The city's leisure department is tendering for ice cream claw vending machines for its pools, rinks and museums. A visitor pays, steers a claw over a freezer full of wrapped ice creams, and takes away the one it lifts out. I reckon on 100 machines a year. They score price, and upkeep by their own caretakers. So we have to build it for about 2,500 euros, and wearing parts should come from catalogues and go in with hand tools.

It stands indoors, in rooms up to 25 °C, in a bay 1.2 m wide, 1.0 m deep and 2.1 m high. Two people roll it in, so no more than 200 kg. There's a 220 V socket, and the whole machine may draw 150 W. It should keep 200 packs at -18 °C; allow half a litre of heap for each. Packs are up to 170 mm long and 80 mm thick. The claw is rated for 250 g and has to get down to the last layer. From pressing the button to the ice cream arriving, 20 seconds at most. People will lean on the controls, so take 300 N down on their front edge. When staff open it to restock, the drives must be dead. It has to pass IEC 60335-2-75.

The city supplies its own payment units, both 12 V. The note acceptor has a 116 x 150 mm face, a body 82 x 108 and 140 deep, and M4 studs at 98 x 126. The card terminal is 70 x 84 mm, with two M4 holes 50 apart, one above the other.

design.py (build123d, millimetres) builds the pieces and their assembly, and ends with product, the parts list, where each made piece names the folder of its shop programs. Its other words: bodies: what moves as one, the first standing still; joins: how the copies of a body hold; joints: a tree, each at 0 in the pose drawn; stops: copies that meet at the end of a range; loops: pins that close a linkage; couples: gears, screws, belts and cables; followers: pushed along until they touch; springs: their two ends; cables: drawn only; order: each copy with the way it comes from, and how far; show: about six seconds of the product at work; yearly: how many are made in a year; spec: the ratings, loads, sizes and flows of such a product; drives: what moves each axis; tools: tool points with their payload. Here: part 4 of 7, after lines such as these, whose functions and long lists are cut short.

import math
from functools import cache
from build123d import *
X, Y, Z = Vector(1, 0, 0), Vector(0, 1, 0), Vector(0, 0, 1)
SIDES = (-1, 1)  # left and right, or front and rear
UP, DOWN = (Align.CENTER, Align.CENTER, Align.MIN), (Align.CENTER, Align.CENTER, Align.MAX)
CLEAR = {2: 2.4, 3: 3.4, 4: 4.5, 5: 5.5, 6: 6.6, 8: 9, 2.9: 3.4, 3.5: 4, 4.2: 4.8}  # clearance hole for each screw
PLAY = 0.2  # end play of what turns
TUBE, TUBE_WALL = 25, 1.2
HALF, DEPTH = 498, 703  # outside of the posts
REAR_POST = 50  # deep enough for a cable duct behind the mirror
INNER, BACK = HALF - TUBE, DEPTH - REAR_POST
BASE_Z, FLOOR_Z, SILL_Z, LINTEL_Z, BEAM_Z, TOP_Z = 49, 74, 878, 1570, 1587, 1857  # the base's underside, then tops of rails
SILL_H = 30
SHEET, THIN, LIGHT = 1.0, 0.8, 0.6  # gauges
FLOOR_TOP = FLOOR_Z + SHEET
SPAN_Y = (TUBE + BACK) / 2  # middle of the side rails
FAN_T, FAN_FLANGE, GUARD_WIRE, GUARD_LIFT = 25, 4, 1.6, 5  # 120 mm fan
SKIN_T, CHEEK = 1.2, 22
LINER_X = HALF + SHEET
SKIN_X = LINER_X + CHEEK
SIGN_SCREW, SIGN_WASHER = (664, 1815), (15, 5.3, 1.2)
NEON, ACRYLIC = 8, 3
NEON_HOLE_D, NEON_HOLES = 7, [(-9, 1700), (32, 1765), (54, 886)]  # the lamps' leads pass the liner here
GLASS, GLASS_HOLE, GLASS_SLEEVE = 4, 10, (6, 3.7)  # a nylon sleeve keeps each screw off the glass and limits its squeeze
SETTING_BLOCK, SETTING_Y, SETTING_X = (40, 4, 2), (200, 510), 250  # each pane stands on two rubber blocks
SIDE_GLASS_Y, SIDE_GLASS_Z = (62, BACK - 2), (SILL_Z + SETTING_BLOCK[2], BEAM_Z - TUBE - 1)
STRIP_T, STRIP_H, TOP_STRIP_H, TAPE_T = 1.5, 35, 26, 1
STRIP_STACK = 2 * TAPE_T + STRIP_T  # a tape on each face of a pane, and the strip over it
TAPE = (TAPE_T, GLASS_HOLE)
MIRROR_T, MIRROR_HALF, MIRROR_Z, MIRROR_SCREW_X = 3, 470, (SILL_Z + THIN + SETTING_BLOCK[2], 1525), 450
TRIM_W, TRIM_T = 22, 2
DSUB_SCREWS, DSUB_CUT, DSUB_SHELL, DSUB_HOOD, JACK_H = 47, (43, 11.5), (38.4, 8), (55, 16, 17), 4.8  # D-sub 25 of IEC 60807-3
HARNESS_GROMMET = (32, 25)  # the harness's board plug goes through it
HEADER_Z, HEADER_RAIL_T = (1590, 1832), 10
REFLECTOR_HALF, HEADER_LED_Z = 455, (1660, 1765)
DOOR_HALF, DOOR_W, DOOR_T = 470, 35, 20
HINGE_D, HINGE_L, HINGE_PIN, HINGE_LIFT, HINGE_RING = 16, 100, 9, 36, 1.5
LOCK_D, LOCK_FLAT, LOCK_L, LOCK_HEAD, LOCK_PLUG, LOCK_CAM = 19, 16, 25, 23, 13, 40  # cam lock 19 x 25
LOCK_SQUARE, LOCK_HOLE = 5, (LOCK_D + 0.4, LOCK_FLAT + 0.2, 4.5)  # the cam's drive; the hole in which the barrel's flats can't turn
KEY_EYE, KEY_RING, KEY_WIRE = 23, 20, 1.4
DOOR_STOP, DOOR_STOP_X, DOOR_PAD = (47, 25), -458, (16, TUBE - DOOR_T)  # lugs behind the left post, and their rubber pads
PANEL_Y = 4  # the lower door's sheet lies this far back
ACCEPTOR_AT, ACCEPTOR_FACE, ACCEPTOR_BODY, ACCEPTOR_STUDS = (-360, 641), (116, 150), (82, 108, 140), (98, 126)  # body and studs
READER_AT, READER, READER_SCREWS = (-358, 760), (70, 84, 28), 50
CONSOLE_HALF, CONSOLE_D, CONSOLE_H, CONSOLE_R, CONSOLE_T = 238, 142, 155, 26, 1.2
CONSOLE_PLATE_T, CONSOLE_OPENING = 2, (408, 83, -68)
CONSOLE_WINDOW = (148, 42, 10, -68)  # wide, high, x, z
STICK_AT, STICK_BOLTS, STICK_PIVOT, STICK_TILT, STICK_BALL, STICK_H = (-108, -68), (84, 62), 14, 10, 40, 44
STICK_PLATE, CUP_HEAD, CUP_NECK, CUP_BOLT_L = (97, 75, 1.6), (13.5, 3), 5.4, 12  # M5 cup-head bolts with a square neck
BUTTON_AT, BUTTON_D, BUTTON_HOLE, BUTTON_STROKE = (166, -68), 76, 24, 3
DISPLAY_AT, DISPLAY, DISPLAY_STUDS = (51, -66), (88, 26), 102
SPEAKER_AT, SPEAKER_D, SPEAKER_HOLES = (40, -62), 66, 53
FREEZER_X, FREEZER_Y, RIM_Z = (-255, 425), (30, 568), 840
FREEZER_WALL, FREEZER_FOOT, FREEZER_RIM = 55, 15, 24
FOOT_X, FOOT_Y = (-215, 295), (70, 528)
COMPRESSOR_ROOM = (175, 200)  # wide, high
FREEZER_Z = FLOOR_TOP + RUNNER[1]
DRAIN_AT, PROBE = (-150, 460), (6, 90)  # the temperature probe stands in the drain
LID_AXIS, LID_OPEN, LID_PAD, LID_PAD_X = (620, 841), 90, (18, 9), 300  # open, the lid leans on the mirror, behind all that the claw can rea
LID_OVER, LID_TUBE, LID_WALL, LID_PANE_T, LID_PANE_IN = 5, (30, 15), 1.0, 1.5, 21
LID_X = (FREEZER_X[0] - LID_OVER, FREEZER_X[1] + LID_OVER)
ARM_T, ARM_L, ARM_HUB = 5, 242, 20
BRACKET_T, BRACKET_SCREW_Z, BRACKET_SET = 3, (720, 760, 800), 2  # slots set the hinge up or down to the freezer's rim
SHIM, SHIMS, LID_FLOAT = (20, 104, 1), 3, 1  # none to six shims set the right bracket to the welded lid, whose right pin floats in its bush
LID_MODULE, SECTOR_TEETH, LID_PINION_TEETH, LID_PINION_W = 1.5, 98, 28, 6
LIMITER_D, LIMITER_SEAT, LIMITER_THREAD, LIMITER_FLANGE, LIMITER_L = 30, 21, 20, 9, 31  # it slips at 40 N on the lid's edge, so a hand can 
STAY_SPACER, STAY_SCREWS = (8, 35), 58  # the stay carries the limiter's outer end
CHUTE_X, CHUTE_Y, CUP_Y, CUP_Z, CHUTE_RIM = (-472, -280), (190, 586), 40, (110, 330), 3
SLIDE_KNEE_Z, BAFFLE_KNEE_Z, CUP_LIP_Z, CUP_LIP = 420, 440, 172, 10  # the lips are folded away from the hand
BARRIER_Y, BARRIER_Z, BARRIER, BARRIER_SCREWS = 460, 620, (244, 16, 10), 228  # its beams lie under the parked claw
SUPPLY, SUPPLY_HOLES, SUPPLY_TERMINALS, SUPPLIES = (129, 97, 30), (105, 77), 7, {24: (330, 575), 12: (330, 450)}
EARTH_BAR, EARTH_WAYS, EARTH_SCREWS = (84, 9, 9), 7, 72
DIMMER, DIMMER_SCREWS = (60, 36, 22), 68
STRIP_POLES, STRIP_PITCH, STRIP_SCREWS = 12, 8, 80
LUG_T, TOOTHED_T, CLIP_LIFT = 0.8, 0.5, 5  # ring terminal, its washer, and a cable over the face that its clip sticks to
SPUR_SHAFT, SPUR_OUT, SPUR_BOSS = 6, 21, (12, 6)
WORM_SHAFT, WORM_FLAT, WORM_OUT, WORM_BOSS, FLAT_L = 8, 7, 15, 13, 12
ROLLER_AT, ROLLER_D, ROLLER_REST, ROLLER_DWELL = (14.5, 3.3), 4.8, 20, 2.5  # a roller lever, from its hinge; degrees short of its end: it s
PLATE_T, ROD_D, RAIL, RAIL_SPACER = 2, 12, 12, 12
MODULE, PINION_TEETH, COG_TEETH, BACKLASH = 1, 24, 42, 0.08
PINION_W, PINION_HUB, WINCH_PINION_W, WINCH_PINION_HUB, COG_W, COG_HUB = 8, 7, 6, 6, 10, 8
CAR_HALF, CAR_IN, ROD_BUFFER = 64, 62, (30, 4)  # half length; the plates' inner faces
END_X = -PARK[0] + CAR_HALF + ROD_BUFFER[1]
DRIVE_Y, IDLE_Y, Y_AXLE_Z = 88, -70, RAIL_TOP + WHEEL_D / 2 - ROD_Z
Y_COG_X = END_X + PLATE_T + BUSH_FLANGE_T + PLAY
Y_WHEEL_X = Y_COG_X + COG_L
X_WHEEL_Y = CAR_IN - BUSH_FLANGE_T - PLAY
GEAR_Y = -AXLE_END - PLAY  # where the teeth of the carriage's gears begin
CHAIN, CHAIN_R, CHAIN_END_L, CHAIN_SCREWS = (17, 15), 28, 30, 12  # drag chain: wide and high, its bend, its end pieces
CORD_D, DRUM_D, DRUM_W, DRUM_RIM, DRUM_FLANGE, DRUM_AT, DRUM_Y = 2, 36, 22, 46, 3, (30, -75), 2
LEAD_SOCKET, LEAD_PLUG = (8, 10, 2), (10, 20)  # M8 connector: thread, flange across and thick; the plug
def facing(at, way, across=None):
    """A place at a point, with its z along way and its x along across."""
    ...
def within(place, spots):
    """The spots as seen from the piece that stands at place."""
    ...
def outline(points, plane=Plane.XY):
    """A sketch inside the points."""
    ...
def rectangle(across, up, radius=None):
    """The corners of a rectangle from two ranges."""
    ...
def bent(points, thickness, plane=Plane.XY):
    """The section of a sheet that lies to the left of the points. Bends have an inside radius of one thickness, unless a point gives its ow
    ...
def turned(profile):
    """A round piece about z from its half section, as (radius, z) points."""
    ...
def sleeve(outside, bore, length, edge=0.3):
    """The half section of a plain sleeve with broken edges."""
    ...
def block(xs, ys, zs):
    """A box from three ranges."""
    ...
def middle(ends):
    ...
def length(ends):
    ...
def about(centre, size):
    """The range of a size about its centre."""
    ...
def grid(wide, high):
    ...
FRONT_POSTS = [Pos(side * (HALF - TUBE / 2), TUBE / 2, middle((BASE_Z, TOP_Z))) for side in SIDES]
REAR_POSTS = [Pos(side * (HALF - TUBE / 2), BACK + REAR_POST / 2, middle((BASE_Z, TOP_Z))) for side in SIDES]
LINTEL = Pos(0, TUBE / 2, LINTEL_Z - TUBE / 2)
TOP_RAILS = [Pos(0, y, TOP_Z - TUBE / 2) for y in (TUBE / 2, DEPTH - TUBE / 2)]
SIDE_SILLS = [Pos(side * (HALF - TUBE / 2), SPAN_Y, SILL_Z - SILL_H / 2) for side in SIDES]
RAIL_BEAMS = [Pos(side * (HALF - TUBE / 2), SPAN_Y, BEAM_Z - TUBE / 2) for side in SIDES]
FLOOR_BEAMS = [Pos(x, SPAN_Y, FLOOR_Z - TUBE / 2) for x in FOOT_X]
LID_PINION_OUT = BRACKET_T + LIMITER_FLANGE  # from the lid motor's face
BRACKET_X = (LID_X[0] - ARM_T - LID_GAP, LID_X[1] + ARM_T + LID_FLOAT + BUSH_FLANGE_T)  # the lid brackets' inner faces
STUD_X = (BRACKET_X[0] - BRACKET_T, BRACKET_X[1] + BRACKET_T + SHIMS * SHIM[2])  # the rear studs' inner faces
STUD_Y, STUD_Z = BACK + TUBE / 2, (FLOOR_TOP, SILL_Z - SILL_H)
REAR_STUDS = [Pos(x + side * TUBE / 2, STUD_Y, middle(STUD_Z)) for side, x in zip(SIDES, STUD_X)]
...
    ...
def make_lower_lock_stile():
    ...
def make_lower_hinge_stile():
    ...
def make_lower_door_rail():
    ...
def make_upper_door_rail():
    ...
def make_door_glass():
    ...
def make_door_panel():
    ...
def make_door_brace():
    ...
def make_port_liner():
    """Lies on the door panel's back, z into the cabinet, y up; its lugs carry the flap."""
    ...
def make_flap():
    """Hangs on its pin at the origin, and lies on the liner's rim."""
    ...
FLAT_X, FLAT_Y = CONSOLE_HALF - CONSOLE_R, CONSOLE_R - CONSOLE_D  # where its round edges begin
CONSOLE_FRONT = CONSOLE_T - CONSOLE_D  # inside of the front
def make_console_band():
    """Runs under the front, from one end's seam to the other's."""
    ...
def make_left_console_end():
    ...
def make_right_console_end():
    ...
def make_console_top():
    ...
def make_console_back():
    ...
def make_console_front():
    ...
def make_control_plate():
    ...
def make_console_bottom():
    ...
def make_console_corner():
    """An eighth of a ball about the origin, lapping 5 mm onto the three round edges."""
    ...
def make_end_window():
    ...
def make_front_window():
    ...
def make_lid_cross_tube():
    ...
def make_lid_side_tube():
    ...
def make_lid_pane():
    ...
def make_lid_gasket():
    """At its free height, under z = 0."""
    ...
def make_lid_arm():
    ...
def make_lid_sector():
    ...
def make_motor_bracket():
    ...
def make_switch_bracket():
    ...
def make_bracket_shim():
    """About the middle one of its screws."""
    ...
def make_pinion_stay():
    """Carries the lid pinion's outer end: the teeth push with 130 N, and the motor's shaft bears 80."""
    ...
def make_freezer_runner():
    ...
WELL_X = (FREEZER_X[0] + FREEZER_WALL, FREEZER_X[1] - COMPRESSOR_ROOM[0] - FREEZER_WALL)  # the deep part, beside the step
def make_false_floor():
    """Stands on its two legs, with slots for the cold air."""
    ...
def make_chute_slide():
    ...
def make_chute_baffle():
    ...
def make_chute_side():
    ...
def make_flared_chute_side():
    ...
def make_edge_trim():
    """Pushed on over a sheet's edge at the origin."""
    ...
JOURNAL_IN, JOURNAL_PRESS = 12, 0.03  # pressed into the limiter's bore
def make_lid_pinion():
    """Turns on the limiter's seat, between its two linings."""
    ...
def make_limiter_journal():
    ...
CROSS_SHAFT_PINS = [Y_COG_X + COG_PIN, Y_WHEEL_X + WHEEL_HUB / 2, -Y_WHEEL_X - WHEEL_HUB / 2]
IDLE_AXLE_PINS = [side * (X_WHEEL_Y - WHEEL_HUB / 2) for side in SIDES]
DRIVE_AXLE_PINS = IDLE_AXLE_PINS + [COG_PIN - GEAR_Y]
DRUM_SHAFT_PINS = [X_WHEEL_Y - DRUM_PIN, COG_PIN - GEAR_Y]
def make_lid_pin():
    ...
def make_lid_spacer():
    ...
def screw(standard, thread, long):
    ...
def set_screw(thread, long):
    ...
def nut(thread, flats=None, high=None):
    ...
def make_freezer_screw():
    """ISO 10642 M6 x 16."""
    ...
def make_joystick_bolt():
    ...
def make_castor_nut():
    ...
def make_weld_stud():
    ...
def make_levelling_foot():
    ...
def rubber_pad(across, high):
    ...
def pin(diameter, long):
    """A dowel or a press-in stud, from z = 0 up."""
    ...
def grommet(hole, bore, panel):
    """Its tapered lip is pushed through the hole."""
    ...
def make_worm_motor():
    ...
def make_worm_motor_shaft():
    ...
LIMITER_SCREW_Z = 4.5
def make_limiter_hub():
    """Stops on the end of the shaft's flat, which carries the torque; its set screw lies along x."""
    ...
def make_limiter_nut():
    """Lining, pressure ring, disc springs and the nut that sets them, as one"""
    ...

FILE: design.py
def make_roller_lever():
    """About its hinge, at rest."""
    with BuildPart() as lever:
        Cylinder(0.6, 3.6)
        with Locations(Rot(0, 0, ROLLER_REST)):
            Box(ROLLER_AT[0] + 1.5, 0.3, 3.6, align=(Align.MIN, Align.CENTER, Align.CENTER))
            with Locations(facing((6.1, 0, 0), Y)):
                Cylinder(1, 2.5, align=DOWN)  # plunger
            with Locations(ROLLER_AT):
                Box(3, ROLLER_AT[1], 3.6, align=(Align.CENTER, Align.MAX, Align.CENTER))
                Cylinder(ROLLER_D / 2, 3.2)
    return lever.part


def make_chain_end():
    with BuildPart() as end:
        Box(CHAIN_END_L, *CHAIN, align=UP)
        with Locations((0, 0, 2)):
            Box(CHAIN_END_L, CHAIN[0] - 5, CHAIN[1], align=UP, mode=Mode.SUBTRACT)
        with GridLocations(CHAIN_SCREWS, 1, 2, 1):
            Hole(CLEAR[2.9] / 2)
    return end.part


def make_earth_bar():
    with BuildPart() as bar:
        Box(*EARTH_BAR, align=UP)
        with GridLocations(STRIP_PITCH, 1, EARTH_WAYS, 1):
            Cylinder(3, EARTH_BAR[2] + 4, align=UP)  # a screw for each wire
            with Locations(facing((0, 0, EARTH_BAR[2] / 2), Y)):
                Hole(2)
        with GridLocations(EARTH_SCREWS, 1, 2, 1):
            Hole(2)
    return bar.part


def make_dimmer():
    with BuildPart() as dimmer:
        Box(*DIMMER, align=UP)
        Box(DIMMER_SCREWS + 8, 14, 2, align=UP)
        Cylinder(8, DIMMER[2] + 12, align=UP)  # knob
        with GridLocations(DIMMER_SCREWS, 1, 2, 1):
            Hole(CLEAR[2] / 2)
    return dimmer.part


def make_game_switch():
    with BuildPart() as switch:
        extrude(outline(rectangle(about(0, 15), about(0, 21), 1)), 2)
        Box(12.7, 19, 11, align=DOWN)
        extrude(outline([(-7.5, 2), (7.5, 2), (7.5, 5), (0, 3.2), (-7.5, 2.6)], Plane.YZ), 5, both=True)  # rocker
        with GridLocations(1, 7, 1, 2):
            Box(4.8, 0.8, 17, align=DOWN)  # tabs
        for side in SIDES:
            extrude(outline([(side * 9.2, -SHEET - 0.1), (side * 10.2, -SHEET - 0.1), (side * 9.2, -8)], Plane.YZ), 3, both=True)  # snaps
    return switch.part


def make_lead_socket():
    """Its flange lies under z = 0."""
    thread, across, thick = LEAD_SOCKET
    with BuildPart() as socket:
        with BuildSketch():
            RegularPolygon(across / 2, 6, major_radius=False)
        extrude(amount=-thick)
        Cylinder(thread / 2, 7, align=UP)
        Cylinder(thread / 2, thick + 6, align=DOWN)
    return socket.part


def make_lead_plug():
    (across, long), top = LEAD_PLUG, -LEAD_SOCKET[2]
    return turned([(0, top - 6), (LEAD_SOCKET[0] / 2, top - 6), (LEAD_SOCKET[0] / 2, top), (across / 2, top), (across / 2, top - 13), (3, top - long), (0, top - long)])


def make_terminal_strip():
    with BuildPart() as strip:
        Box(STRIP_POLES * STRIP_PITCH - 1, 5.1, 6.4, align=UP)
        with GridLocations(STRIP_PITCH, 1, STRIP_POLES, 1):
            Box(STRIP_PITCH - 1, 16.5, 6.4, align=UP)
            with GridLocations(1, 9.4, 1, 2):
                Cylinder(3, 13, align=UP)
            with Locations(facing((0, 0, 3.4), Y)):
                Hole(1.4, 9)
        with GridLocations(STRIP_SCREWS, 1, 2, 1):
            Hole(1.35)
    return strip.part


def make_power_supply():
    long, wide, high = SUPPLY
    with BuildPart() as supply:
        add(block((-long / 2, long / 2 - 17), about(0, wide), (0, high)))
        Box(long, wide, 6, align=UP)
        with Locations((long / 2 - 8, 0, 0)):
            Box(12, 9.5 * SUPPLY_TERMINALS, 18, align=UP)
            with Locations((0, 0, 18)), GridLocations(1, 9.5, 1, SUPPLY_TERMINALS):
                Cylinder(3.3, 2, align=UP)  # screw terminals
        with Locations((-8.5, 0, high)), GridLocations(9, 1, int(long / 12), 1):
            Box(4, wide - 20, 2, mode=Mode.SUBTRACT)  # vents
        with GridLocations(*SUPPLY_HOLES, 2, 2):
            Hole(1.5, 3)  # a screw may go in 2
    return supply.part

def make_inlet():
    with BuildPart() as inlet:
        extrude(outline(rectangle(about(0, 31), about(0, 51.5), 2)), 3)
        extrude(outline(rectangle(about(0, 27.1), about(0, 47.1), 2.3)), -24)
        extrude(outline([(-12.3, -21.8), (12.3, -21.8), (12.3, -10.2), (7.3, -5.2), (-7.3, -5.2), (-12.3, -10.2)], Plane.XY.offset(3)), -16.5, mode=Mode.SUBTRACT)
        with Locations((-7, -15.5, -32), (7, -15.5, -32), (0, -11.5, -32)):
            Box(2, 4, 33.5, align=UP)  # pins and tabs
        with Locations((0, 14, 3)):
            Box(17.6, 12.6, 3, align=UP)  # rocker
        with Locations((0, 0.3, 3)):
            Box(23, 7, 0.6, align=UP)  # fuse drawer
        for side in SIDES:
            extrude(outline([(side * 13.25, -SHEET - 0.1), (side * 14.4, -SHEET - 0.1), (side * 13.25, -8)], Plane.XZ), 4, both=True)  # snaps
    return inlet.part


def make_fan_frame():
    with BuildPart() as frame:
        with BuildSketch(Plane.XY, Plane.XY.offset(FAN_T - FAN_FLANGE)):
            RectangleRounded(120, 120, 6)
        extrude(amount=FAN_FLANGE)
        Cylinder(59.8, FAN_T, align=UP)
        Hole(57.8)
        Cylinder(21, 3.4, align=UP)
        with PolarLocations(39, 4):
            Box(40, 4.4, 3.4, align=UP)
        with Locations(*FAN_HOLES):
            Hole(2.15)
    return frame.part


def make_fan_rotor():
    with BuildPart() as rotor:
        with Locations((0, 0, 3.4)):
            Cylinder(21, 21, align=UP)
        with Locations((0, 0, 14)), PolarLocations(36, 7):
            Box(36, 26, 1.2, rotation=(38, 0, 0))
    return rotor.part


def make_fan_guard():
    with BuildPart() as guard:
        with BuildSketch(Plane.XY.offset(GUARD_LIFT)):
            for radius in range(58, 9, -8):
                Circle(radius + GUARD_WIRE / 2)
                Circle(radius - GUARD_WIRE / 2, mode=Mode.SUBTRACT)
            Circle(10)
            with PolarLocations(0, 2, 45, 180):
                Rectangle(118, 2 * GUARD_WIRE)
        extrude(amount=GUARD_WIRE)
        Cylinder(58 + GUARD_WIRE / 2, GUARD_LIFT, align=UP)
        Cylinder(58 - GUARD_WIRE / 2, GUARD_LIFT, align=UP, mode=Mode.SUBTRACT)
        with BuildSketch():
            with PolarLocations(65, 4, 45):
                Rectangle(14, 2 * GUARD_WIRE)
            with Locations(*FAN_HOLES):
                Circle(4.5)
                Circle(CLEAR[4] / 2, mode=Mode.SUBTRACT)
        extrude(amount=GUARD_WIRE)
    return guard.part


def make_cable_clip():
    """Cables run through it along y."""
    with BuildPart() as clip:
        Box(20, 20, 1.5, align=UP)
        with BuildSketch(Plane.XZ):
            with Locations((0, CLIP_LIFT)):
                RectangleRounded(20, 10, 2)
                RectangleRounded(17.4, 7, 1, mode=Mode.SUBTRACT)
        extrude(amount=4, both=True)
    return clip.part


def make_gantry_socket():
    """Its flange lies inside the cover, and its shell reaches down through the cut-out."""
    with BuildPart() as socket:
        extrude(outline(rectangle(about(0, 53), about(0, 12.5), 1), Plane.XY.offset(THIN)), 3)
        extrude(outline(rectangle(about(0, 41.3), about(0, 10.7), 2), Plane.XY.offset(THIN)), 7)
        extrude(outline(rectangle(*[about(0, size) for size in DSUB_SHELL], 2), Plane.XY.offset(THIN)), -6)
        with GridLocations(DSUB_SCREWS, 1, 2, 1):
            Hole(1.5)
    return socket.part


def make_jack_screw():
    with BuildPart() as jack:
        with BuildSketch():
            RegularPolygon(2.5, 6, major_radius=False, rotation=30)
        extrude(amount=JACK_H)
        Cylinder(1.5, 5, align=DOWN)
        with Locations((0, 0, JACK_H)):
            Hole(1.5, 4)
    return jack.part


def make_gantry_plug():
    """With its hood, which bears on the two jack screws."""
    with BuildPart() as plug:
        extrude(outline(rectangle(about(0, DSUB_HOOD[0]), about(0, DSUB_HOOD[1]), 2), Plane.XY.offset(-JACK_H)), -DSUB_HOOD[2])
        for more, deep, mode in ((1.4, JACK_H, Mode.ADD), (0.4, 6, Mode.SUBTRACT)):
            extrude(outline(rectangle(*[about(0, size + more) for size in DSUB_SHELL], 2 + more / 2)), -deep, mode=mode)
        with GridLocations(DSUB_SCREWS, 1, 2, 1):
            Hole(CLEAR[3] / 2)
    return plug.part


def make_tilt_switch():
    with BuildPart() as switch:
        Box(36, 14, 2, align=UP)
        Box(18, 14, 12, align=UP)
        with GridLocations(28, 1, 2, 1):
            Hole(CLEAR[2] / 2)
    return switch.part


def make_light_barrier():
    with BuildPart() as bar:
        Box(*BARRIER[:2], 3, align=UP)
        Box(BARRIER_SCREWS - 16, *BARRIER[1:], align=UP)
        with GridLocations(BARRIER_SCREWS, 1, 2, 1):
            Hole(CLEAR[3] / 2)
    return bar.part


def make_castor_fork():
    """Plate, swivel, fork and brake pedal of a 50 mm castor, 70 high."""
    with BuildPart() as fork:
        extrude(bent([(14.5, -54), (14.5, -10), (-14.5, -10), (-14.5, -54)], 2, Plane.YZ), 40, both=True)
        extrude(outline([(20, -9), (-38, -9), (-31, -53, 7), (-17, -53, 7), (20, -18)], Plane.XZ), 20, both=True, mode=Mode.INTERSECT)
        extrude(outline(rectangle(about(0, 60), about(0, 60), 5)), -2)
        Cylinder(19, 11, align=DOWN)
        with Locations(*CASTOR_HOLES):
            Hole(3.1)
        with Locations(facing((-23, 0, -45), Y)):
            Cylinder(3, 36)
        extrude(bent([(-30, -11), (-44, -15), (-71, -19)], 2, Plane.XZ), 12.5, both=True)
    return fork.part


def make_castor_wheel():
    return turned([(3.1, -12.3), (7.4, -12.3), (7.4, -4), (17, -4), (17, -10), (25, -10, 3), (25, 10, 3), (17, 10), (17, 4), (7.4, 4), (7.4, 12.3), (3.1, 12.3)])


def make_hinge_pin():
    radius, low = HINGE_D / 2, -HINGE_L / 2
    return turned([(0, low), (radius, low, 5.5), (radius, HINGE_RING / 2), (HINGE_PIN / 2, HINGE_RING / 2), (HINGE_PIN / 2, HINGE_LIFT - 1.4),
        (HINGE_PIN / 2 - 1.4, HINGE_LIFT), (0, HINGE_LIFT)])


def make_hinge_socket():
    radius, high = HINGE_D / 2, HINGE_L / 2
    return turned([(0, high), (radius, high, 5.5), (radius, HINGE_RING / 2), (HINGE_PIN / 2 + 0.1, HINGE_RING / 2), (HINGE_PIN / 2 + 0.1, HINGE_LIFT + 1), (0, HINGE_LIFT + 1)])


def make_lock_barrel():
    with BuildPart() as barrel:
        Cylinder(LOCK_D / 2, LOCK_L, align=DOWN)
        Box(LOCK_D, LOCK_FLAT, 2 * LOCK_L, mode=Mode.INTERSECT)
        Cylinder(LOCK_HEAD / 2, 2.5, align=UP)
        chamfer(barrel.edges().group_by(Axis.Z)[-1], 1)
        Hole(LOCK_PLUG / 2 + 0.05)
    return barrel.part


def make_lock_plug():
    with BuildPart() as plug:
        with Locations((0, 0, 2.5)):
            Cylinder(LOCK_PLUG / 2, LOCK_L + 2.7, align=DOWN)
            Box(2.1, 7.6, 32, mode=Mode.SUBTRACT)  # keyway
        with Locations((0, 0, -LOCK_L - PLAY)):
            Box(LOCK_SQUARE, LOCK_SQUARE, 1.9, align=DOWN)
            Hole(2, 7)
    return plug.part


def make_lock_cam():
    with BuildPart() as cam:
        extrude(outline([(-8, -8, 7.9), (LOCK_CAM, -8, 3), (LOCK_CAM, 8, 3), (-8, 8, 7.9)], Plane.XY.offset(-LOCK_L - PLAY)), -2)
        Box(LOCK_SQUARE + 0.04, LOCK_SQUARE + 0.04, 3 * LOCK_L, mode=Mode.SUBTRACT)
    return cam.part


@cache
def make_key():
    with BuildPart() as key:
        with BuildSketch(Plane.YZ):
            with Locations((0, -13.5)):
                Rectangle(7.5, 24, align=(Align.CENTER, Align.MIN))
            with Locations((0, KEY_EYE - 6.5)):
                Ellipse(11, 12)
            with Locations((0, KEY_EYE)):
                Circle(2.5, mode=Mode.SUBTRACT)
            with Locations((4.1, -6)), GridLocations(1, 3.2, 1, 4):
                RegularPolygon(1.5, 4, mode=Mode.SUBTRACT)
        extrude(amount=1, both=True)
    return key.part


def make_key_ring():
    with BuildPart() as ring:
        Torus(KEY_RING / 2, KEY_WIRE / 2)
    return ring.part


def make_note_acceptor():
    wide, high = ACCEPTOR_FACE
    with BuildPart() as unit:
        extrude(outline(rectangle(about(0, wide), about(0, high), 3)), 5)
        extrude(outline(rectangle(about(0, wide - 24), about(0, high - 34), 2), Plane.XY.offset(5)), 2)
        extrude(outline(rectangle(about(0, 70), (-48, -6), 2), Plane.XY.offset(7)), -3, mode=Mode.SUBTRACT)
        extrude(outline([(-2, 7), (50, 7), (34, 20), (26, 20), (26, 12), (-2, 12)], Plane.YZ), 42, both=True)  # the hood over the slot
        extrude(outline(rectangle(about(0, ACCEPTOR_BODY[0]), about(0, ACCEPTOR_BODY[1]), 3)), -ACCEPTOR_BODY[2])
        with GridLocations(*ACCEPTOR_STUDS, 2, 2):
            Cylinder(2, 10, align=DOWN)
    return unit.part


def make_note_guide():
    with BuildPart() as guide:
        extrude(outline([(-2, 12), (23, 12), (23, 34, 14), (-2, 36, 4)], Plane.YZ), 40, both=True)
    return guide.part


def make_card_reader():
    with BuildPart() as reader:
        extrude(outline(rectangle(about(0, READER[0]), about(0, READER[1]), 6)), READER[2])
        fillet(reader.edges().group_by(Axis.Z)[-1], 3)
        with Locations((0, 5, READER[2])):
            Box(40, 50, 2, mode=Mode.SUBTRACT)
        with Locations((0, -29, READER[2])), GridLocations(16, 1, 3, 1):
            Box(11, 8, 1.2, align=UP)  # keys
        with GridLocations(1, READER_SCREWS, 1, 2):
            Hole(2, 9)
    return reader.part


def make_reader_screen():
    with BuildPart() as screen:
        with Locations((0, 5, READER[2])):
            Box(40, 50, 1, align=DOWN)
    return screen.part


STICK_D, STICK_GATE = 9, 26  # its shaft, and how far below the pivot the gate lies
STICK_NECK = STICK_PIVOT + STICK_H - STICK_BALL / 2 + 5


def make_joystick_base():
    """Plate, pivot housing and four switches, hung under z = 0."""
    lean = math.radians(STICK_TILT)
    gate = STICK_GATE * math.tan(lean) + STICK_D / 2 / math.cos(lean)
    with BuildPart() as base:
        extrude(outline(rectangle(about(0, STICK_PLATE[0]), about(0, STICK_PLATE[1]), 4)), -STICK_PLATE[2])
        Box(54, 54, STICK_PIVOT + 10, align=DOWN)
        with Locations((0, 0, -STICK_PIVOT - 10)), PolarLocations(19, 4):
            Box(16, 22, STICK_GATE - 12, align=DOWN)
        with Locations((0, 0, -STICK_PIVOT - STICK_GATE)):
            Cylinder(27, 2, align=UP)
            Hole(gate, STICK_GATE - 6)
        with Locations((0, 0, -STICK_PIVOT)):
            Sphere(9.05, mode=Mode.SUBTRACT)
            Cone(6, 9, STICK_PIVOT, align=UP, mode=Mode.SUBTRACT)
        with GridLocations(*STICK_BOLTS, 2, 2):
            Hole(CLEAR[5] / 2)
    return base.part


def make_joystick_lever():
    """About its pivot, with an M6 end for the ball."""
    with BuildPart() as lever:
        add(turned([(0, -STICK_GATE - 4), (STICK_D / 2, -STICK_GATE - 4), (STICK_D / 2, STICK_NECK), (3, STICK_NECK), (3, STICK_NECK + 10), (0, STICK_NECK + 10)]))
        Sphere(9)
    return lever.part


def make_joystick_ball():
    with BuildPart() as ball:
        Sphere(STICK_BALL / 2)
        with Locations((0, 0, 5 - STICK_BALL / 2)):
            Hole(3, 13)
            Cylinder(STICK_D / 2 + 0.5, 10, align=DOWN, mode=Mode.SUBTRACT)
    return ball.part


def make_dust_washer():
    return turned(sleeve(46, 17, 1.5))


def make_play_button():
    radius, neck = BUTTON_D / 2, BUTTON_HOLE / 2
    with BuildPart() as body:
        add(turned([(0, -42), (neck, -42), (neck, 0), (radius, 0), (radius, 17, 9), (radius - 10, 17), (radius - 10, 8), (0, 8)]))
        with Locations((0, 0, -42)):
            Box(19, 10, 18, align=DOWN)  # its switch and lamp holder
    return body.part


def make_play_button_cap():
    radius = BUTTON_D / 2 - 10.15
    with BuildPart() as cap:
        with BuildSketch(Plane.XZ):
            with BuildLine():
                Polyline((0, 24), (0, 8 + BUTTON_STROKE), (radius, 8 + BUTTON_STROKE), (radius, 18))
                TangentArc((0, 24), (radius, 18), tangent=(1, 0))
            make_face()
        revolve(axis=Axis.Z)
    return cap.part


def make_display():
    """Four digits that stand in the plate's window, on a board under z = 0."""
    with BuildPart() as display:
        Box(DISPLAY_STUDS + 12, DISPLAY[1] + 12, 1.6, align=DOWN)
        Box(*DISPLAY, CONSOLE_PLATE_T, align=UP)
        Box(*DISPLAY, 12, align=DOWN)
        with Locations((0, 0, CONSOLE_PLATE_T)), GridLocations(20, 1, 4, 1):
            Box(14, 19, 0.8, align=DOWN, mode=Mode.SUBTRACT)
        with GridLocations(DISPLAY_STUDS, 1, 2, 1):
            Hole(CLEAR[4] / 2)
    return display.part


def make_display_digit():
    with BuildPart() as digit:
        with Locations((0, 0, CONSOLE_PLATE_T - 0.8)):
            Box(14, 19, 0.8, align=UP)
    return digit.part


def make_speaker():
    """Faces down, on z = 0."""
    with BuildPart() as speaker:
        extrude(outline(rectangle(about(0, SPEAKER_D), about(0, SPEAKER_D), 6)), 1.6)
        add(turned([(0, 0), (30, 0), (30, 2), (20, 16), (22, 16), (22, 28), (0, 28)]))
        add(turned([(0, 0), (28, 0), (9, 12), (0, 9)]), mode=Mode.SUBTRACT)
        with GridLocations(SPEAKER_HOLES, SPEAKER_HOLES, 2, 2):
            Hole(CLEAR[3] / 2)
    return speaker.part


FREEZER_SIZE = (length(FREEZER_X), length(FREEZER_Y), RIM_Z - FREEZER_Z)
FREEZER_FEET = [(x - middle(FREEZER_X), y - middle(FREEZER_Y)) for x in FOOT_X for y in FOOT_Y]
ROOM_X = (FREEZER_SIZE[0] / 2 - COMPRESSOR_ROOM[0], FREEZER_SIZE[0] / 2 - 2)


def make_freezer():
    """Shell, foam and liner as one, with the step over the compressor; the tubing lies in its walls."""
    wide, deep, high = FREEZER_SIZE
    with BuildPart() as freezer:
        extrude(outline(rectangle(about(0, wide), about(0, deep), 10), Plane.XY.offset(FREEZER_FOOT)), high - FREEZER_FOOT - FREEZER_RIM)
        step = ROOM_X[0] - FREEZER_WALL
        for right, bottom in ((wide / 2 - FREEZER_WALL, COMPRESSOR_ROOM[1] + FREEZER_WALL), (step, FREEZER_FOOT + FREEZER_WALL)):
            extrude(outline(rectangle((FREEZER_WALL - wide / 2, right), about(0, deep - 2 * FREEZER_WALL), 12), Plane.XY.offset(bottom)), high, mode=Mode.SUBTRACT)
        add(block((ROOM_X[0], ROOM_X[1] - 10), (FREEZER_WALL - deep / 2, deep / 2), (FREEZER_FOOT + 4, COMPRESSOR_ROOM[1])), mode=Mode.SUBTRACT)
        with Locations((wide / 2, 80, COMPRESSOR_ROOM[1] / 2 + 10)):
            with Locations(*[(0, 0, 16 * k) for k in range(-4, 5)]):
                Box(30, 220, 7, mode=Mode.SUBTRACT)  # grille
        with Locations(*FREEZER_FEET):
            Cylinder(20, FREEZER_FOOT, align=UP)
            Hole(3, 13)
        with Locations(*within(FREEZER, [DRAIN])):
            Hole((PROBE[0] + PLAY) / 2, FREEZER_WALL)
    return freezer.part


def make_freezer_rim():
    wide, deep, high = FREEZER_SIZE
    with BuildPart() as rim:
        extrude(outline(rectangle(about(0, wide), about(0, deep), 10), Plane.XY.offset(high)), -FREEZER_RIM)
        for inset, down in ((26, 8), (40, 16), (FREEZER_WALL, FREEZER_RIM)):
            extrude(outline(rectangle(about(0, wide - 2 * inset), about(0, deep - 2 * inset), 12), Plane.XY.offset(high)), -down, mode=Mode.SUBTRACT)
    return rim.part


def make_compressor():
    with BuildPart() as compressor:
        with Locations((middle(ROOM_X) - 5, 130, FREEZER_FOOT + 4)):
            with Locations((0, 0, 4)):
                Box(130, 170, 150, align=UP)
            fillet(compressor.edges().filter_by(lambda edge: edge.center().Z > 50), 55)
            Box(120, 190, 4, align=UP)
            with Locations((0, 95, 70)):
                Box(50, 40, 50)  # relay box with the thermostat
    return compressor.part


# ======================================================================================
def copies(piece, places):
    return [place * piece for place in places]


def both_sides(inner, thick, y=0, z=0):
    """Places for a flat side piece that is drawn from x = 0 to thick."""
    return [Pos(-inner - thick, y, z), Pos(inner, y, z)]


def pins(place, along):
    """Spring pins through an axle."""
    return [place * facing((0, 0, z), X) for z in along]


CROSS_SHAFT = BRIDGE * facing((0, DRIVE_Y, Y_AXLE_Z), -X, Z)
DRIVE_AXLE, IDLE_AXLE = [CARRIAGE * facing((x, 0, z), -Y, Z) for x, z in CAR_AXLES[:2]]
DRUM_SHAFT = CARRIAGE * facing((DRUM_AT[0], 0, DRUM_AT[1]), -Y, WINCH_LINE)
CROSS_PINS = pins(CROSS_SHAFT, CROSS_SHAFT_PINS) + pins(DRIVE_AXLE, DRIVE_AXLE_PINS) + pins(IDLE_AXLE, IDLE_AXLE_PINS) + pins(DRUM_SHAFT, DRUM_SHAFT_PINS)
FLIP = Rot(180, 0, 0)
STUDS = [BRIDGE * facing((side * (END_X + PLATE_T), IDLE_Y, Y_AXLE_Z), X * side, Z) for side in SIDES]
WHEELS = [CROSS_SHAFT * turn * Pos(0, 0, Y_WHEEL_X) for turn in (Rot(), FLIP)] + [stud * Pos(0, 0, Y_WHEEL_X - END_X - PLATE_T) for stud in STUDS]
WHEELS += [axle_place * turn * Pos(0, 0, -X_WHEEL_Y) for axle_place in (DRIVE_AXLE, IDLE_AXLE) for turn in (FLIP, Rot())]
COGS = [CROSS_SHAFT * Pos(0, 0, Y_COG_X), DRIVE_AXLE * Pos(0, 0, -GEAR_Y), DRUM_SHAFT * Pos(0, 0, -GEAR_Y)]
SPUR_SHAFTS = [motor * Rot(0, 0, 270 + 180 / PINION_TEETH) for motor in SPUR_MOTORS]  # a gap faces the cog
WINCH_SHAFT, LID_SHAFT = CARRIAGE * WINCH_MOTOR * Rot(0, 0, WINCH_PINION_TURN), LID_MOTOR * Rot(0, 0, LID_PINION_TURN + 180)
PINIONS = [shaft * Pos(0, 0, SPUR_BOSS[1] + PLAY) for shaft in SPUR_SHAFTS]
WINCH_PINION_PLACE = WINCH_SHAFT * Pos(0, 0, WORM_OUT) * FLIP
LIMITER = LID_SHAFT * Pos(0, 0, BRACKET_T)
LIMITER_SCREW = LIMITER * facing((WORM_FLAT - WORM_SHAFT / 2 + 10, 0, LIMITER_SCREW_Z), X)
PINION_SCREWS = [place * facing((SPUR_SHAFT / 2 - 0.5 + 5, 0, PINION_W + PINION_HUB / 2), X) for place in PINIONS]
PINION_SCREWS += [WINCH_PINION_PLACE * facing((WORM_FLAT - WORM_SHAFT / 2 + 5, 0, WINCH_PINION_W + WINCH_PINION_HUB / 2), X)]
BUSHES = [BRIDGE * facing((side * (END_X + PLATE_T), DRIVE_Y, Y_AXLE_Z), X * side) for side in SIDES]
BUSHES += [CARRIAGE * facing((x, side * CAR_IN, z), Y * -side) for side in SIDES for x, z in CAR_AXLES]
BUSHES += [facing((x, *LID_AXIS), X * -side) for side, x in zip(SIDES, BRACKET_X)]
BUSHES += [LID_MOTOR * facing((0, 0, STAY_Z), -Z)]
STICK = CONSOLE * Pos(*STICK_AT, PLATE_UNDER)
PLAY_BUTTON = CONSOLE * Pos(*BUTTON_AT, PLATE_TOP)
DOOR_STRIPS = [rail * Pos(0, DOOR_T / 2 + GLASS + STRIP_STACK, 0) for rail in DOOR_RAILS["upper"]]
SIDE_TAPES_X, MIRROR_TAPES_Y = (HALF - TAPE_T, HALF - GLASS - 2 * TAPE_T), (BACK, BACK - MIRROR_T - TAPE_T)  # on the steel, then under the strips
SETTING_BLOCKS = [Location((side * (HALF - TAPE_T - GLASS / 2), y, SILL_Z), (0, 0, 90)) for side in SIDES for y in SETTING_Y]
SETTING_BLOCKS += [Pos(side * SETTING_X, BACK - TAPE_T - SETTING_BLOCK[1] / 2, SILL_Z + THIN) for side in SIDES]
SETTING_BLOCKS += [DOOR_STRIPS[0] * Pos(side * SETTING_X, SETTING_BLOCK[1] / 2 - DOOR_LEDGE[0], -DOOR_LEDGE[1]) for side in SIDES]
CASTOR_WHEELS = [castor * facing((-23, 0, -45), Y) for castor in CASTORS]
EARTH_STUDS = [DOOR_EARTH, INLET_EARTH]
PRESS_STUDS = [PORT * Pos(at - Z * SHEET) for at in PORT_STUDS] + [CONSOLE * place for place in CONSOLE_STUD_PLACES + CONTROL_STUDS] + EARTH_STUDS
EARTHS = EARTH_STUDS + WELD_STUDS + [SERVICE_EARTH * facing((0, 0, SHEET - LIGHT), -Z)]  # a lug lies on bare metal: the sheet, or a weld stud's flange, which is as thick
STUD_GRIP = [SHEET + 3] * 4 + [CONSOLE_PLATE_T + SHEET + STRIP_T] * 4 + [CONSOLE_PLATE_T + 1.6] * 2 + [SHEET + LUG_T + TOOTHED_T] * len(EARTHS)
LED_L = {"post": 650, "header": 850, "console": 350}

if __name__ == "__main__":
    assembly = Compound(children=[
        # frame
        *copies(make_front_post(), FRONT_POSTS),  # Front post
        *copies(make_rear_post(), REAR_POSTS),  # Rear post
        Pos(0, TUBE / 2, FLOOR_Z - TUBE / 2) * make_front_base_rail(),  # Front base rail-1
        Pos(0, BACK + REAR_POST / 2, FLOOR_Z - TUBE / 2) * make_rear_base_rail(),  # Rear base rail-1
        *copies(make_side_base_rail(), [Pos(side * (HALF - TUBE / 2), SPAN_Y, FLOOR_Z - TUBE / 2) for side in SIDES]),  # Side base rail
        *copies(make_floor_beam(), FLOOR_BEAMS),  # Floor beam
        *copies(make_sill(), [Pos(0, y, SILL_Z - SILL_H / 2) for y in (TUBE / 2, STUD_Y)]),  # Sill
        SIDE_SILLS[0] * Rot(0, 0, 180) * make_side_sill(),  # Side sill-1
        SIDE_SILLS[1] * make_side_sill(),  # Side sill-2
        LINTEL * make_lintel(),  # Lintel-1
        *copies(make_top_rail(), TOP_RAILS),  # Top rail
        *copies(make_rail_beam(), [RAIL_BEAMS[0] * Rot(0, 0, 180), RAIL_BEAMS[1]]),  # Rail beam
        *copies(make_rear_stud(), REAR_STUDS),  # Rear stud
        *copies(make_header_rail(), [Pos(0, -HEADER_RAIL_T / 2, z + side * TUBE / 2) for side, z in zip(SIDES, HEADER_Z)]),  # Header rail
        *copies(make_castor_plate(), CASTOR_PLATES),  # Castor plate
        Pos(0, 0, FLOOR_Z) * make_floor(),  # Floor-1
        *copies(make_door_switch_lug(), [Pos(DOOR_LUG_X - PLATE_T, TUBE, LINTEL_Z), Pos(LOWER_LUG_X - PLATE_T, TUBE, LOWER_LUG_Z)]),  # Door switch lug
        *copies(make_castor_fork(), CASTORS),  # Castor fork
        *copies(make_castor_wheel(), CASTOR_WHEELS),  # Castor wheel
        *copies(screw("ISO7380", 6, 16), CASTOR_SCREWS),  # Castor screw
        *copies(make_castor_nut(), CASTOR_NUTS),  # Castor nut
        *copies(make_foot_block(), LEVELLER_BLOCKS),  # Foot block
        *copies(make_levelling_foot(), [Pos(place.position.X, place.position.Y, 0) for place in LEVELLER_BLOCKS]),  # Levelling foot
        *copies(nut(8, 13, 4), [place * FLIP for place in LEVELLER_BLOCKS]),  # Foot nut
        *copies(make_door_stop(), DOOR_STOPS),  # Door stop
        *copies(rubber_pad(*DOOR_PAD), DOOR_STOPS),  # Door pad
        # sides
        *copies(make_side_liner(), both_sides(HALF, SHEET)),  # Side liner
        *copies(make_edge_strip(), both_sides(LINER_X, CHEEK)),  # Edge strip
        Pos(-SKIN_X, 0, 0) * make_left_upper_skin(),  # Left upper skin-1
        Pos(-SKIN_X, 0, 0) * make_left_lower_skin(),  # Left lower skin-1
        Pos(SKIN_X, 0, 0) * make_right_upper_skin(),  # Right upper skin-1
        Pos(SKIN_X, 0, 0) * make_right_lower_skin(),  # Right lower skin-1
        *copies(make_seam_plate(), both_sides(SKIN_X - SHEET, SHEET)),  # Seam plate
        *copies(screw("TAPPING", 3.5, 9.5), SEAM_SCREWS),  # Seam screw
        *copies(make_side_panel(), both_sides(SKIN_X - THIN, THIN)),  # Side panel
        *copies(make_side_sign(), both_sides(LINER_X, ACRYLIC)),  # Side sign
        *copies(turned(sleeve(*SIGN_WASHER, 0.2)), [place * Pos(0, 0, -SIGN_WASHER[2]) for place in SIGN_SCREWS]),  # Sign washer
        *copies(screw("TAPPING", 4.2, 13), SIGN_SCREWS),  # Sign screw
        *copies(make_edge_light(), both_sides(LINER_X, CHEEK)),  # Edge light
        *copies(make_window_light(), both_sides(LINER_X, CHEEK)),  # Window light
        *copies(make_sign_light(), both_sides(LINER_X, CHEEK)),  # Sign light
        *copies(make_side_glass(), both_sides(HALF - TAPE_T - GLASS, GLASS)),  # Side glass
        *copies(make_side_strip(*TAPE), [place for x in SIDE_TAPES_X for place in both_sides(x, TAPE_T, z=STRIP_Z[0])]),  # Side tape
        *copies(make_top_strip(*TAPE), [place for x in SIDE_TAPES_X for place in both_sides(x, TAPE_T, z=STRIP_Z[1])]),  # Top tape
        *copies(make_side_strip(), both_sides(HALF - GLASS - STRIP_STACK, STRIP_T, z=STRIP_Z[0])),  # Side strip
        *copies(make_top_strip(), both_sides(HALF - GLASS - STRIP_STACK, STRIP_T, z=STRIP_Z[1])),  # Top strip
        *copies(grommet(NEON_HOLE_D, 4.2, SHEET), NEON_GROMMETS),  # Lamp grommet
        *copies(screw("TAPPING", 3.5, 13), SIDE_GLASS_SCREWS),  # Side glass screw
        *copies(turned(sleeve(*GLASS_SLEEVE, GLASS + 2 * TAPE_T)), [place * Pos(0, 0, -GLASS - STRIP_STACK) for place in SIDE_GLASS_SCREWS + DOOR_GLASS_SCREWS]),  # Glass sleeve
        *copies(make_setting_block(), SETTING_BLOCKS),  # Setting block
        *copies(led_strip(LED_L["post"]), [facing((side * HALF, 54, middle(SIDE_GLASS_Z)), X * -side, Z) for side in SIDES]),  # Post LED strip
        # header, roof, inner walls and rear
        Pos(0, 0, middle(HEADER_Z)) * make_header_sign(),  # Header sign-1
        Pos(0, -ACRYLIC, middle(HEADER_Z)) * make_header_light(),  # Header light-1
        Pos(0, TUBE + LIGHT, 0) * make_reflector(),  # Reflector-1
        *copies(led_strip(LED_L["header"]), [facing((0, TUBE, z), -Y, X) for z in HEADER_LED_Z]),  # Header LED strip
        *copies(screw("TAPPING", 4.2, 9.5), REFLECTOR_SCREWS),  # Reflector screw
        Pos(0, 0, TOP_Z) * make_roof(),  # Roof-1
        *copies(screw("TAPPING", 4.2, 9.5), ROOF_SCREWS),  # Roof screw
        Pos(0, BACK, 0) * make_rear_liner(),  # Rear liner-1
        *copies(screw("TAPPING", 4.2, 9.5), LINER_SCREWS),  # Liner screw
        Pos(0, BACK - TAPE_T, 0) * make_mirror(),  # Mirror-1
        *copies(make_mirror_strip(*TAPE), [Pos(0, y, z) for y in MIRROR_TAPES_Y for z in MIRROR_STRIP_Z]),  # Mirror tape
        Pos(0, MIRROR_TAPES_Y[1] - TAPE_T, MIRROR_STRIP_Z[0]) * make_mirror_strip(),  # Lower mirror strip-1
        Pos(0, MIRROR_TAPES_Y[1] - TAPE_T, MIRROR_STRIP_Z[1]) * make_mirror_strip(),  # Upper mirror strip-1
        *copies(turned(sleeve(*GLASS_SLEEVE, MIRROR_T + 2 * TAPE_T)), [place * Pos(0, 0, -MIRROR_T - STRIP_STACK) for place in MIRROR_SCREWS]),  # Mirror sleeve
        *copies(screw("TAPPING", 3.5, 13), MIRROR_SCREWS),  # Mirror screw
        *copies(make_corner_trim(), [Pos(side * (MIRROR_HALF + 0.5 + TRIM_W / 2), BACK, SIDE_GLASS_Z[0]) for side in SIDES]),  # Corner trim
        Pos(0, 0, SILL_Z) * make_side_deck(),  # Side deck-1
        *copies(screw("TAPPING", 4.2, 9.5), DECK_SCREWS),  # Deck screw
        Pos(0, BACK, 0) * make_junction_cover(),  # Junction cover-1
        *copies(screw("TAPPING", 3.5, 9.5), JUNCTION_SCREWS),  # Junction screw
        COUPLER * make_gantry_socket(),  # Gantry socket-1

        *copies(make_jack_screw(), JACK_SCREWS),  # Jack screw
        COUPLER * make_gantry_plug(),  # Gantry plug-1
        *copies(screw("ISO7380", 3, 20), [place * Pos(0, 0, JACK_H + DSUB_HOOD[2]) for place in JACK_SCREWS]),  # Plug screw
        facing((HARNESS_HOLE[0], BACK, HARNESS_HOLE[1]), -Y) * grommet(*HARNESS_GROMMET, THIN),  # Liner grommet-1
        Pos(0, DEPTH, 0) * make_upper_rear_panel(),  # Upper rear panel-1
        Pos(0, DEPTH, 0) * make_service_panel(),  # Service panel-1
        Pos(0, DEPTH, 0) * make_inlet_panel(),  # Inlet panel-1
        *copies(screw("TAPPING", 4.2, 9.5), [place for places in REAR_SCREWS.values() for place in places]),  # Rear screw
        INLET * make_inlet(),  # Mains inlet-1
        GAME_SWITCH * make_game_switch(),  # Game switch-1
        FAN * make_fan_frame(),  # Fan frame-1
        FAN * make_fan_rotor(),  # Fan rotor-1
        FAN * Pos(0, 0, FAN_T) * make_fan_guard(),  # Fan guard-1
        *copies(screw("ISO7380", 4, 10), FAN_SCREWS),  # Fan screw
        *copies(nut(4), FAN_NUTS),  # Fan nut
        # doors
        STILES["upper"][0] * make_upper_lock_stile(),  # Upper lock stile-1
        STILES["upper"][1] * make_upper_hinge_stile(),  # Upper hinge stile-1
        *copies(make_upper_door_rail(), DOOR_RAILS["upper"]),  # Upper door rail
        Pos(0, DOOR_T + TAPE_T, 0) * make_door_glass(),  # Door glass-1
        *copies(make_door_strip(*TAPE), [strip * Pos(0, -STRIP_T - under, 0) for under in (GLASS + TAPE_T, 0) for strip in DOOR_STRIPS]),  # Door tape
        DOOR_STRIPS[0] * make_door_ledge(),  # Door ledge-1
        DOOR_STRIPS[1] * make_door_strip(),  # Door strip-1
        *copies(screw("TAPPING", 3.5, 13), DOOR_GLASS_SCREWS),  # Door glass screw
        STILES["lower"][0] * make_lower_lock_stile(),  # Lower lock stile-1
        STILES["lower"][1] * make_lower_hinge_stile(),  # Lower hinge stile-1
        *copies(make_lower_door_rail(), DOOR_RAILS["lower"]),  # Lower door rail
        Pos(0, PANEL_Y, 0) * make_door_panel(),  # Door panel-1
        *copies(make_door_brace(), BRACES),  # Door brace
        *copies(make_hinge_pin(), HINGES),  # Hinge pin
        *copies(make_hinge_socket(), HINGES),  # Hinge socket
        *copies(make_lock_barrel(), LOCKS),  # Lock barrel
        *copies(make_lock_plug(), LOCKS),  # Lock plug
        *copies(make_lock_cam(), LOCKS),  # Lock cam
        *copies(screw("ISO7380", 4, 6), CAM_SCREWS),  # Cam screw
        *copies(nut(LOCK_D, 22, 3), [lock * Pos(0, 0, -DOOR_T - 3) for lock in LOCKS]),  # Lock nut
        *copies(make_key(), LOCKS + SPARE_KEYS),  # Key
        *copies(make_key_ring(), KEY_RINGS),  # Key ring
        PORT * make_port_liner(),  # Port liner-1
        PORT * Pos(0, *FLAP_PIN) * make_flap(),  # Flap-1
        PORT * facing((-40, *FLAP_PIN), X) * pin(3, 80),  # Flap pin-1
        ACCEPTOR * make_note_acceptor(),  # Note acceptor-1
        ACCEPTOR * make_note_guide(),  # Note guide-1
        *copies(nut(4), [ACCEPTOR * facing((x, y, -SHEET), -Z) for x, y in grid(*ACCEPTOR_STUDS)]),  # Acceptor nut
        CARD_READER * make_card_reader(),  # Card reader-1
        CARD_READER * make_reader_screen(),  # Reader screen-1
        *copies(screw("ISO7380", 4, 8), CARD_READER_SCREWS),  # Reader screw
        facing((CONSOLE_HOLE[0], PANEL_Y, CONSOLE_HOLE[1]), -Y) * grommet(20, 15, SHEET),  # Door grommet-1
        *copies(pin(4, 12), PRESS_STUDS),  # Stud
        *copies(make_weld_stud(), WELD_STUDS),  # Weld stud
        SERVICE_EARTH * screw("ISO7380", 4, 8),  # Earth screw-1
        *copies(nut(4), [stud * Pos(0, 0, grip) for stud, grip in zip(PRESS_STUDS + EARTHS[len(EARTH_STUDS):], STUD_GRIP)]),  # Stud nut
        *copies(turned(sleeve(9, 4.3, LUG_T, 0.1)), [stud * Pos(0, 0, SHEET) for stud in EARTHS]),  # Earth lug
        *copies(turned(sleeve(8, 4.3, TOOTHED_T, 0.1)), [stud * Pos(0, 0, SHEET + LUG_T) for stud in EARTHS]),  # Toothed washer
        *copies(make_cable_clip(), DOOR_CLIPS + GANTRY_CLIPS),  # Cable clip
        # console
        CONSOLE * make_console_band(),  # Console band-1
        CONSOLE * make_left_console_end(),  # Left console end-1
        CONSOLE * make_right_console_end(),  # Right console end-1
        CONSOLE * make_console_top(),  # Console top-1
        CONSOLE * make_console_back(),  # Console back-1
        CONSOLE * make_console_front(),  # Console front-1
        CONSOLE * make_control_plate(),  # Control plate-1
        CONSOLE * make_console_bottom(),  # Console bottom-1
        *copies(screw("TAPPING", 3.5, 9.5), [CONSOLE * place for place in CONSOLE_SCREWS]),  # Console screw
        *copies(make_console_corner(), [CONSOLE * Location((side * FLAT_X, FLAT_Y, -CONSOLE_R), (0, 0, 45 * side - 45)) for side in SIDES]),  # Console corner
        *copies(make_end_window(), [CONSOLE * place for place in both_sides(CONSOLE_HALF - CONSOLE_T - ACRYLIC, ACRYLIC)]),  # End window
        CONSOLE * Pos(CONSOLE_WINDOW[2], CONSOLE_FRONT + CONSOLE_T, CONSOLE_WINDOW[3]) * make_front_window(),  # Front window-1
        CONSOLE * Pos(0, FLAT_Y + 8, SHEET - CONSOLE_H) * led_strip(LED_L["console"]),  # Console LED strip-1
        STICK * make_joystick_base(),  # Joystick base-1
        *copies(make_joystick_bolt(), [CONSOLE * place for place in STICK_BOLT_PLACES]),  # Joystick bolt
        *copies(nut(5), [CONSOLE * place * facing((0, 0, -CONSOLE_PLATE_T - STICK_PLATE[2]), -Z) for place in STICK_BOLT_PLACES]),  # Joystick nut
        STICK * Pos(0, 0, -STICK_PIVOT) * make_joystick_lever(),  # Joystick lever-1
        STICK * Pos(0, 0, STICK_H) * make_joystick_ball(),  # Joystick ball-1
        STICK * Pos(0, 0, CONSOLE_PLATE_T) * make_dust_washer(),  # Dust washer-1
        PLAY_BUTTON * make_play_button(),  # Play button-1
        PLAY_BUTTON * make_play_button_cap(),  # Play button cap-1
        PLAY_BUTTON * Pos(0, 0, -CONSOLE_PLATE_T - 7) * nut(BUTTON_HOLE, 30, 7),  # Play button nut-1
        CONSOLE * Pos(*DISPLAY_AT, PLATE_UNDER) * make_display(),  # Display-1
        *copies(make_display_digit(), [CONSOLE * Pos(*DISPLAY_AT, PLATE_UNDER) * place for place in GridLocations(20, 1, 4, 1)]),  # Display digit
        CONSOLE * SPEAKER * make_speaker(),  # Loudspeaker-1
        *copies(screw("ISO7380", 3, 6), [CONSOLE * place for place in SPEAKER_SCREWS]),  # Speaker screw
        *copies(nut(3), [CONSOLE * SPEAKER * Pos(x, y, 1.6) for x, y in grid(SPEAKER_HOLES, SPEAKER_HOLES)]),  # Speaker nut
        # freezer, lid and chute
        FREEZER * make_freezer(),  # Freezer-1
        FREEZER * make_freezer_rim(),  # Freezer rim-1
        FREEZER * make_compressor(),  # Compressor-1
        *copies(make_freezer_runner(), [Pos(x, 0, FLOOR_TOP) for x in FOOT_X]),  # Freezer runner
        *copies(make_freezer_screw(), FREEZER_BOLTS),  # Freezer screw
        *copies(screw("TAPPING", 4.2, 13), RUNNER_SCREWS),  # Runner screw
        Pos(middle(WELL_X), middle(FREEZER_Y), FREEZER_Z + FREEZER_FOOT + FREEZER_WALL) * make_false_floor(),  # False floor-1
        DRAIN * pin(*PROBE),  # Temperature probe-1
        *copies(make_lid_cross_tube(), [LID * Rot(0, 0, turn) * Pos(0, (LID_SIZE[1] - LID_TUBE[0]) / 2, 0) for turn in (180, 0)]),  # Lid cross tube
        *copies(make_lid_side_tube(), [LID * Rot(0, turn, 0) * Pos((LID_SIZE[0] - LID_TUBE[0]) / 2, 0, 0) for turn in (180, 0)]),  # Lid side tube
        *copies(make_lid_pane(), [LID * Pos(0, 0, z) for z in (-LID_TUBE[1] / 2 - LID_PANE_T, LID_TUBE[1] / 2)]),  # Lid pane
        LID * Pos(0, 0, -LID_TUBE[1] / 2) * make_lid_gasket(),  # Lid gasket-1
        *copies(rubber_pad(*LID_PAD), [LID * facing((side * LID_PAD_X, (LID_PANE_IN + 1 - LID_SIZE[1]) / 2, LID_TUBE[1] / 2), -Z) for side in SIDES]),  # Lid pad
        Pos(LID_X[0] - ARM_T, *LID_AXIS) * make_lid_sector(),  # Lid sector-1
        Pos(LID_X[1], *LID_AXIS) * make_lid_arm(),  # Lid arm-1
        *copies(make_lid_pin(), LID_PIVOTS),  # Lid pin
        LID_PIVOTS[0] * make_lid_spacer(),  # Lid spacer-1
        *copies(screw("ISO7380", 5, 12), [pivot * Pos(0, 0, -ARM_T) * FLIP for pivot in LID_PIVOTS]),  # Lid pin screw
        Pos(STUD_X[0], *LID_AXIS) * make_motor_bracket(),  # Motor bracket-1
        Pos(BRACKET_X[1], *LID_AXIS) * make_switch_bracket(),  # Switch bracket-1
        *copies(make_bracket_shim(), [Pos(STUD_X[1] - k * SHIM[2], STUD_Y, BRACKET_SCREW_Z[1]) for k in range(SHIMS, 0, -1)]),  # Bracket shim
        *copies(screw("TAPPING", 4.2, 16), BRACKET_SCREWS),  # Bracket screw
        LID_MOTOR * make_worm_motor(),  # Lid motor-1
        LID_SHAFT * make_worm_motor_shaft(),  # Lid motor shaft-1
        *copies(screw("ISO7380", 4, 8), [LID_MOTOR * Pos(x, y, BRACKET_T) for x, y in WORM_SCREWS]),  # Lid motor screw
        LIMITER * make_limiter_hub(),  # Limiter hub-1
        LIMITER_SCREW * set_screw(4, 10),  # Limiter screw-1
        LID_SHAFT * Pos(0, 0, LID_PINION_OUT) * make_lid_pinion(),  # Lid pinion-1
        LID_SHAFT * Pos(0, 0, LID_PINION_OUT + LID_PINION_W) * make_limiter_nut(),  # Limiter nut-1
        LIMITER * Pos(0, 0, LIMITER_L - JOURNAL_IN) * make_limiter_journal(),  # Limiter journal-1
        *copies(turned(sleeve(STAY_SPACER[0], 4.2, STAY_SPACER[1])), [LID_MOTOR * Pos(x, y, BRACKET_T) for x, y in STAY_HOLES]),  # Stay spacer
        LID_MOTOR * Pos(0, 0, STAY_Z) * make_pinion_stay(),  # Pinion stay-1
        *copies(screw("ISO7380", 4, 40), [LID_MOTOR * Pos(x, y, STAY_Z + PLATE_T) for x, y in STAY_HOLES]),  # Stay screw
        Pos(CHUTE_X[0], 0, 0) * make_chute_side(),  # Chute side-1
        Pos(CHUTE_X[1] - THIN, 0, 0) * make_flared_chute_side(),  # Flared chute side-1
        *copies(make_edge_trim(), [Pos(x - side * THIN / 2, CUP_Y - CHUTE_RIM, CUP_LIP_Z + CHUTE_RIM) for side, x in zip(SIDES, CHUTE_X)]),  # Edge trim
        Pos(middle(CHUTE_X), 0, 0) * make_chute_slide(),  # Chute slide-1
        Pos(middle(CHUTE_X), 0, 0) * make_chute_baffle(),  # Chute baffle-1
        *copies(screw("TAPPING", 3.5, 9.5), CHUTE_SCREWS),  # Chute screw
        *copies(make_light_barrier(), BARRIERS),  # Light barrier
        *copies(screw("ISO7380", 3, 8), BARRIER_SCREW_PLACES),  # Barrier screw
        *copies(nut(3), BARRIER_NUTS),  # Barrier nut
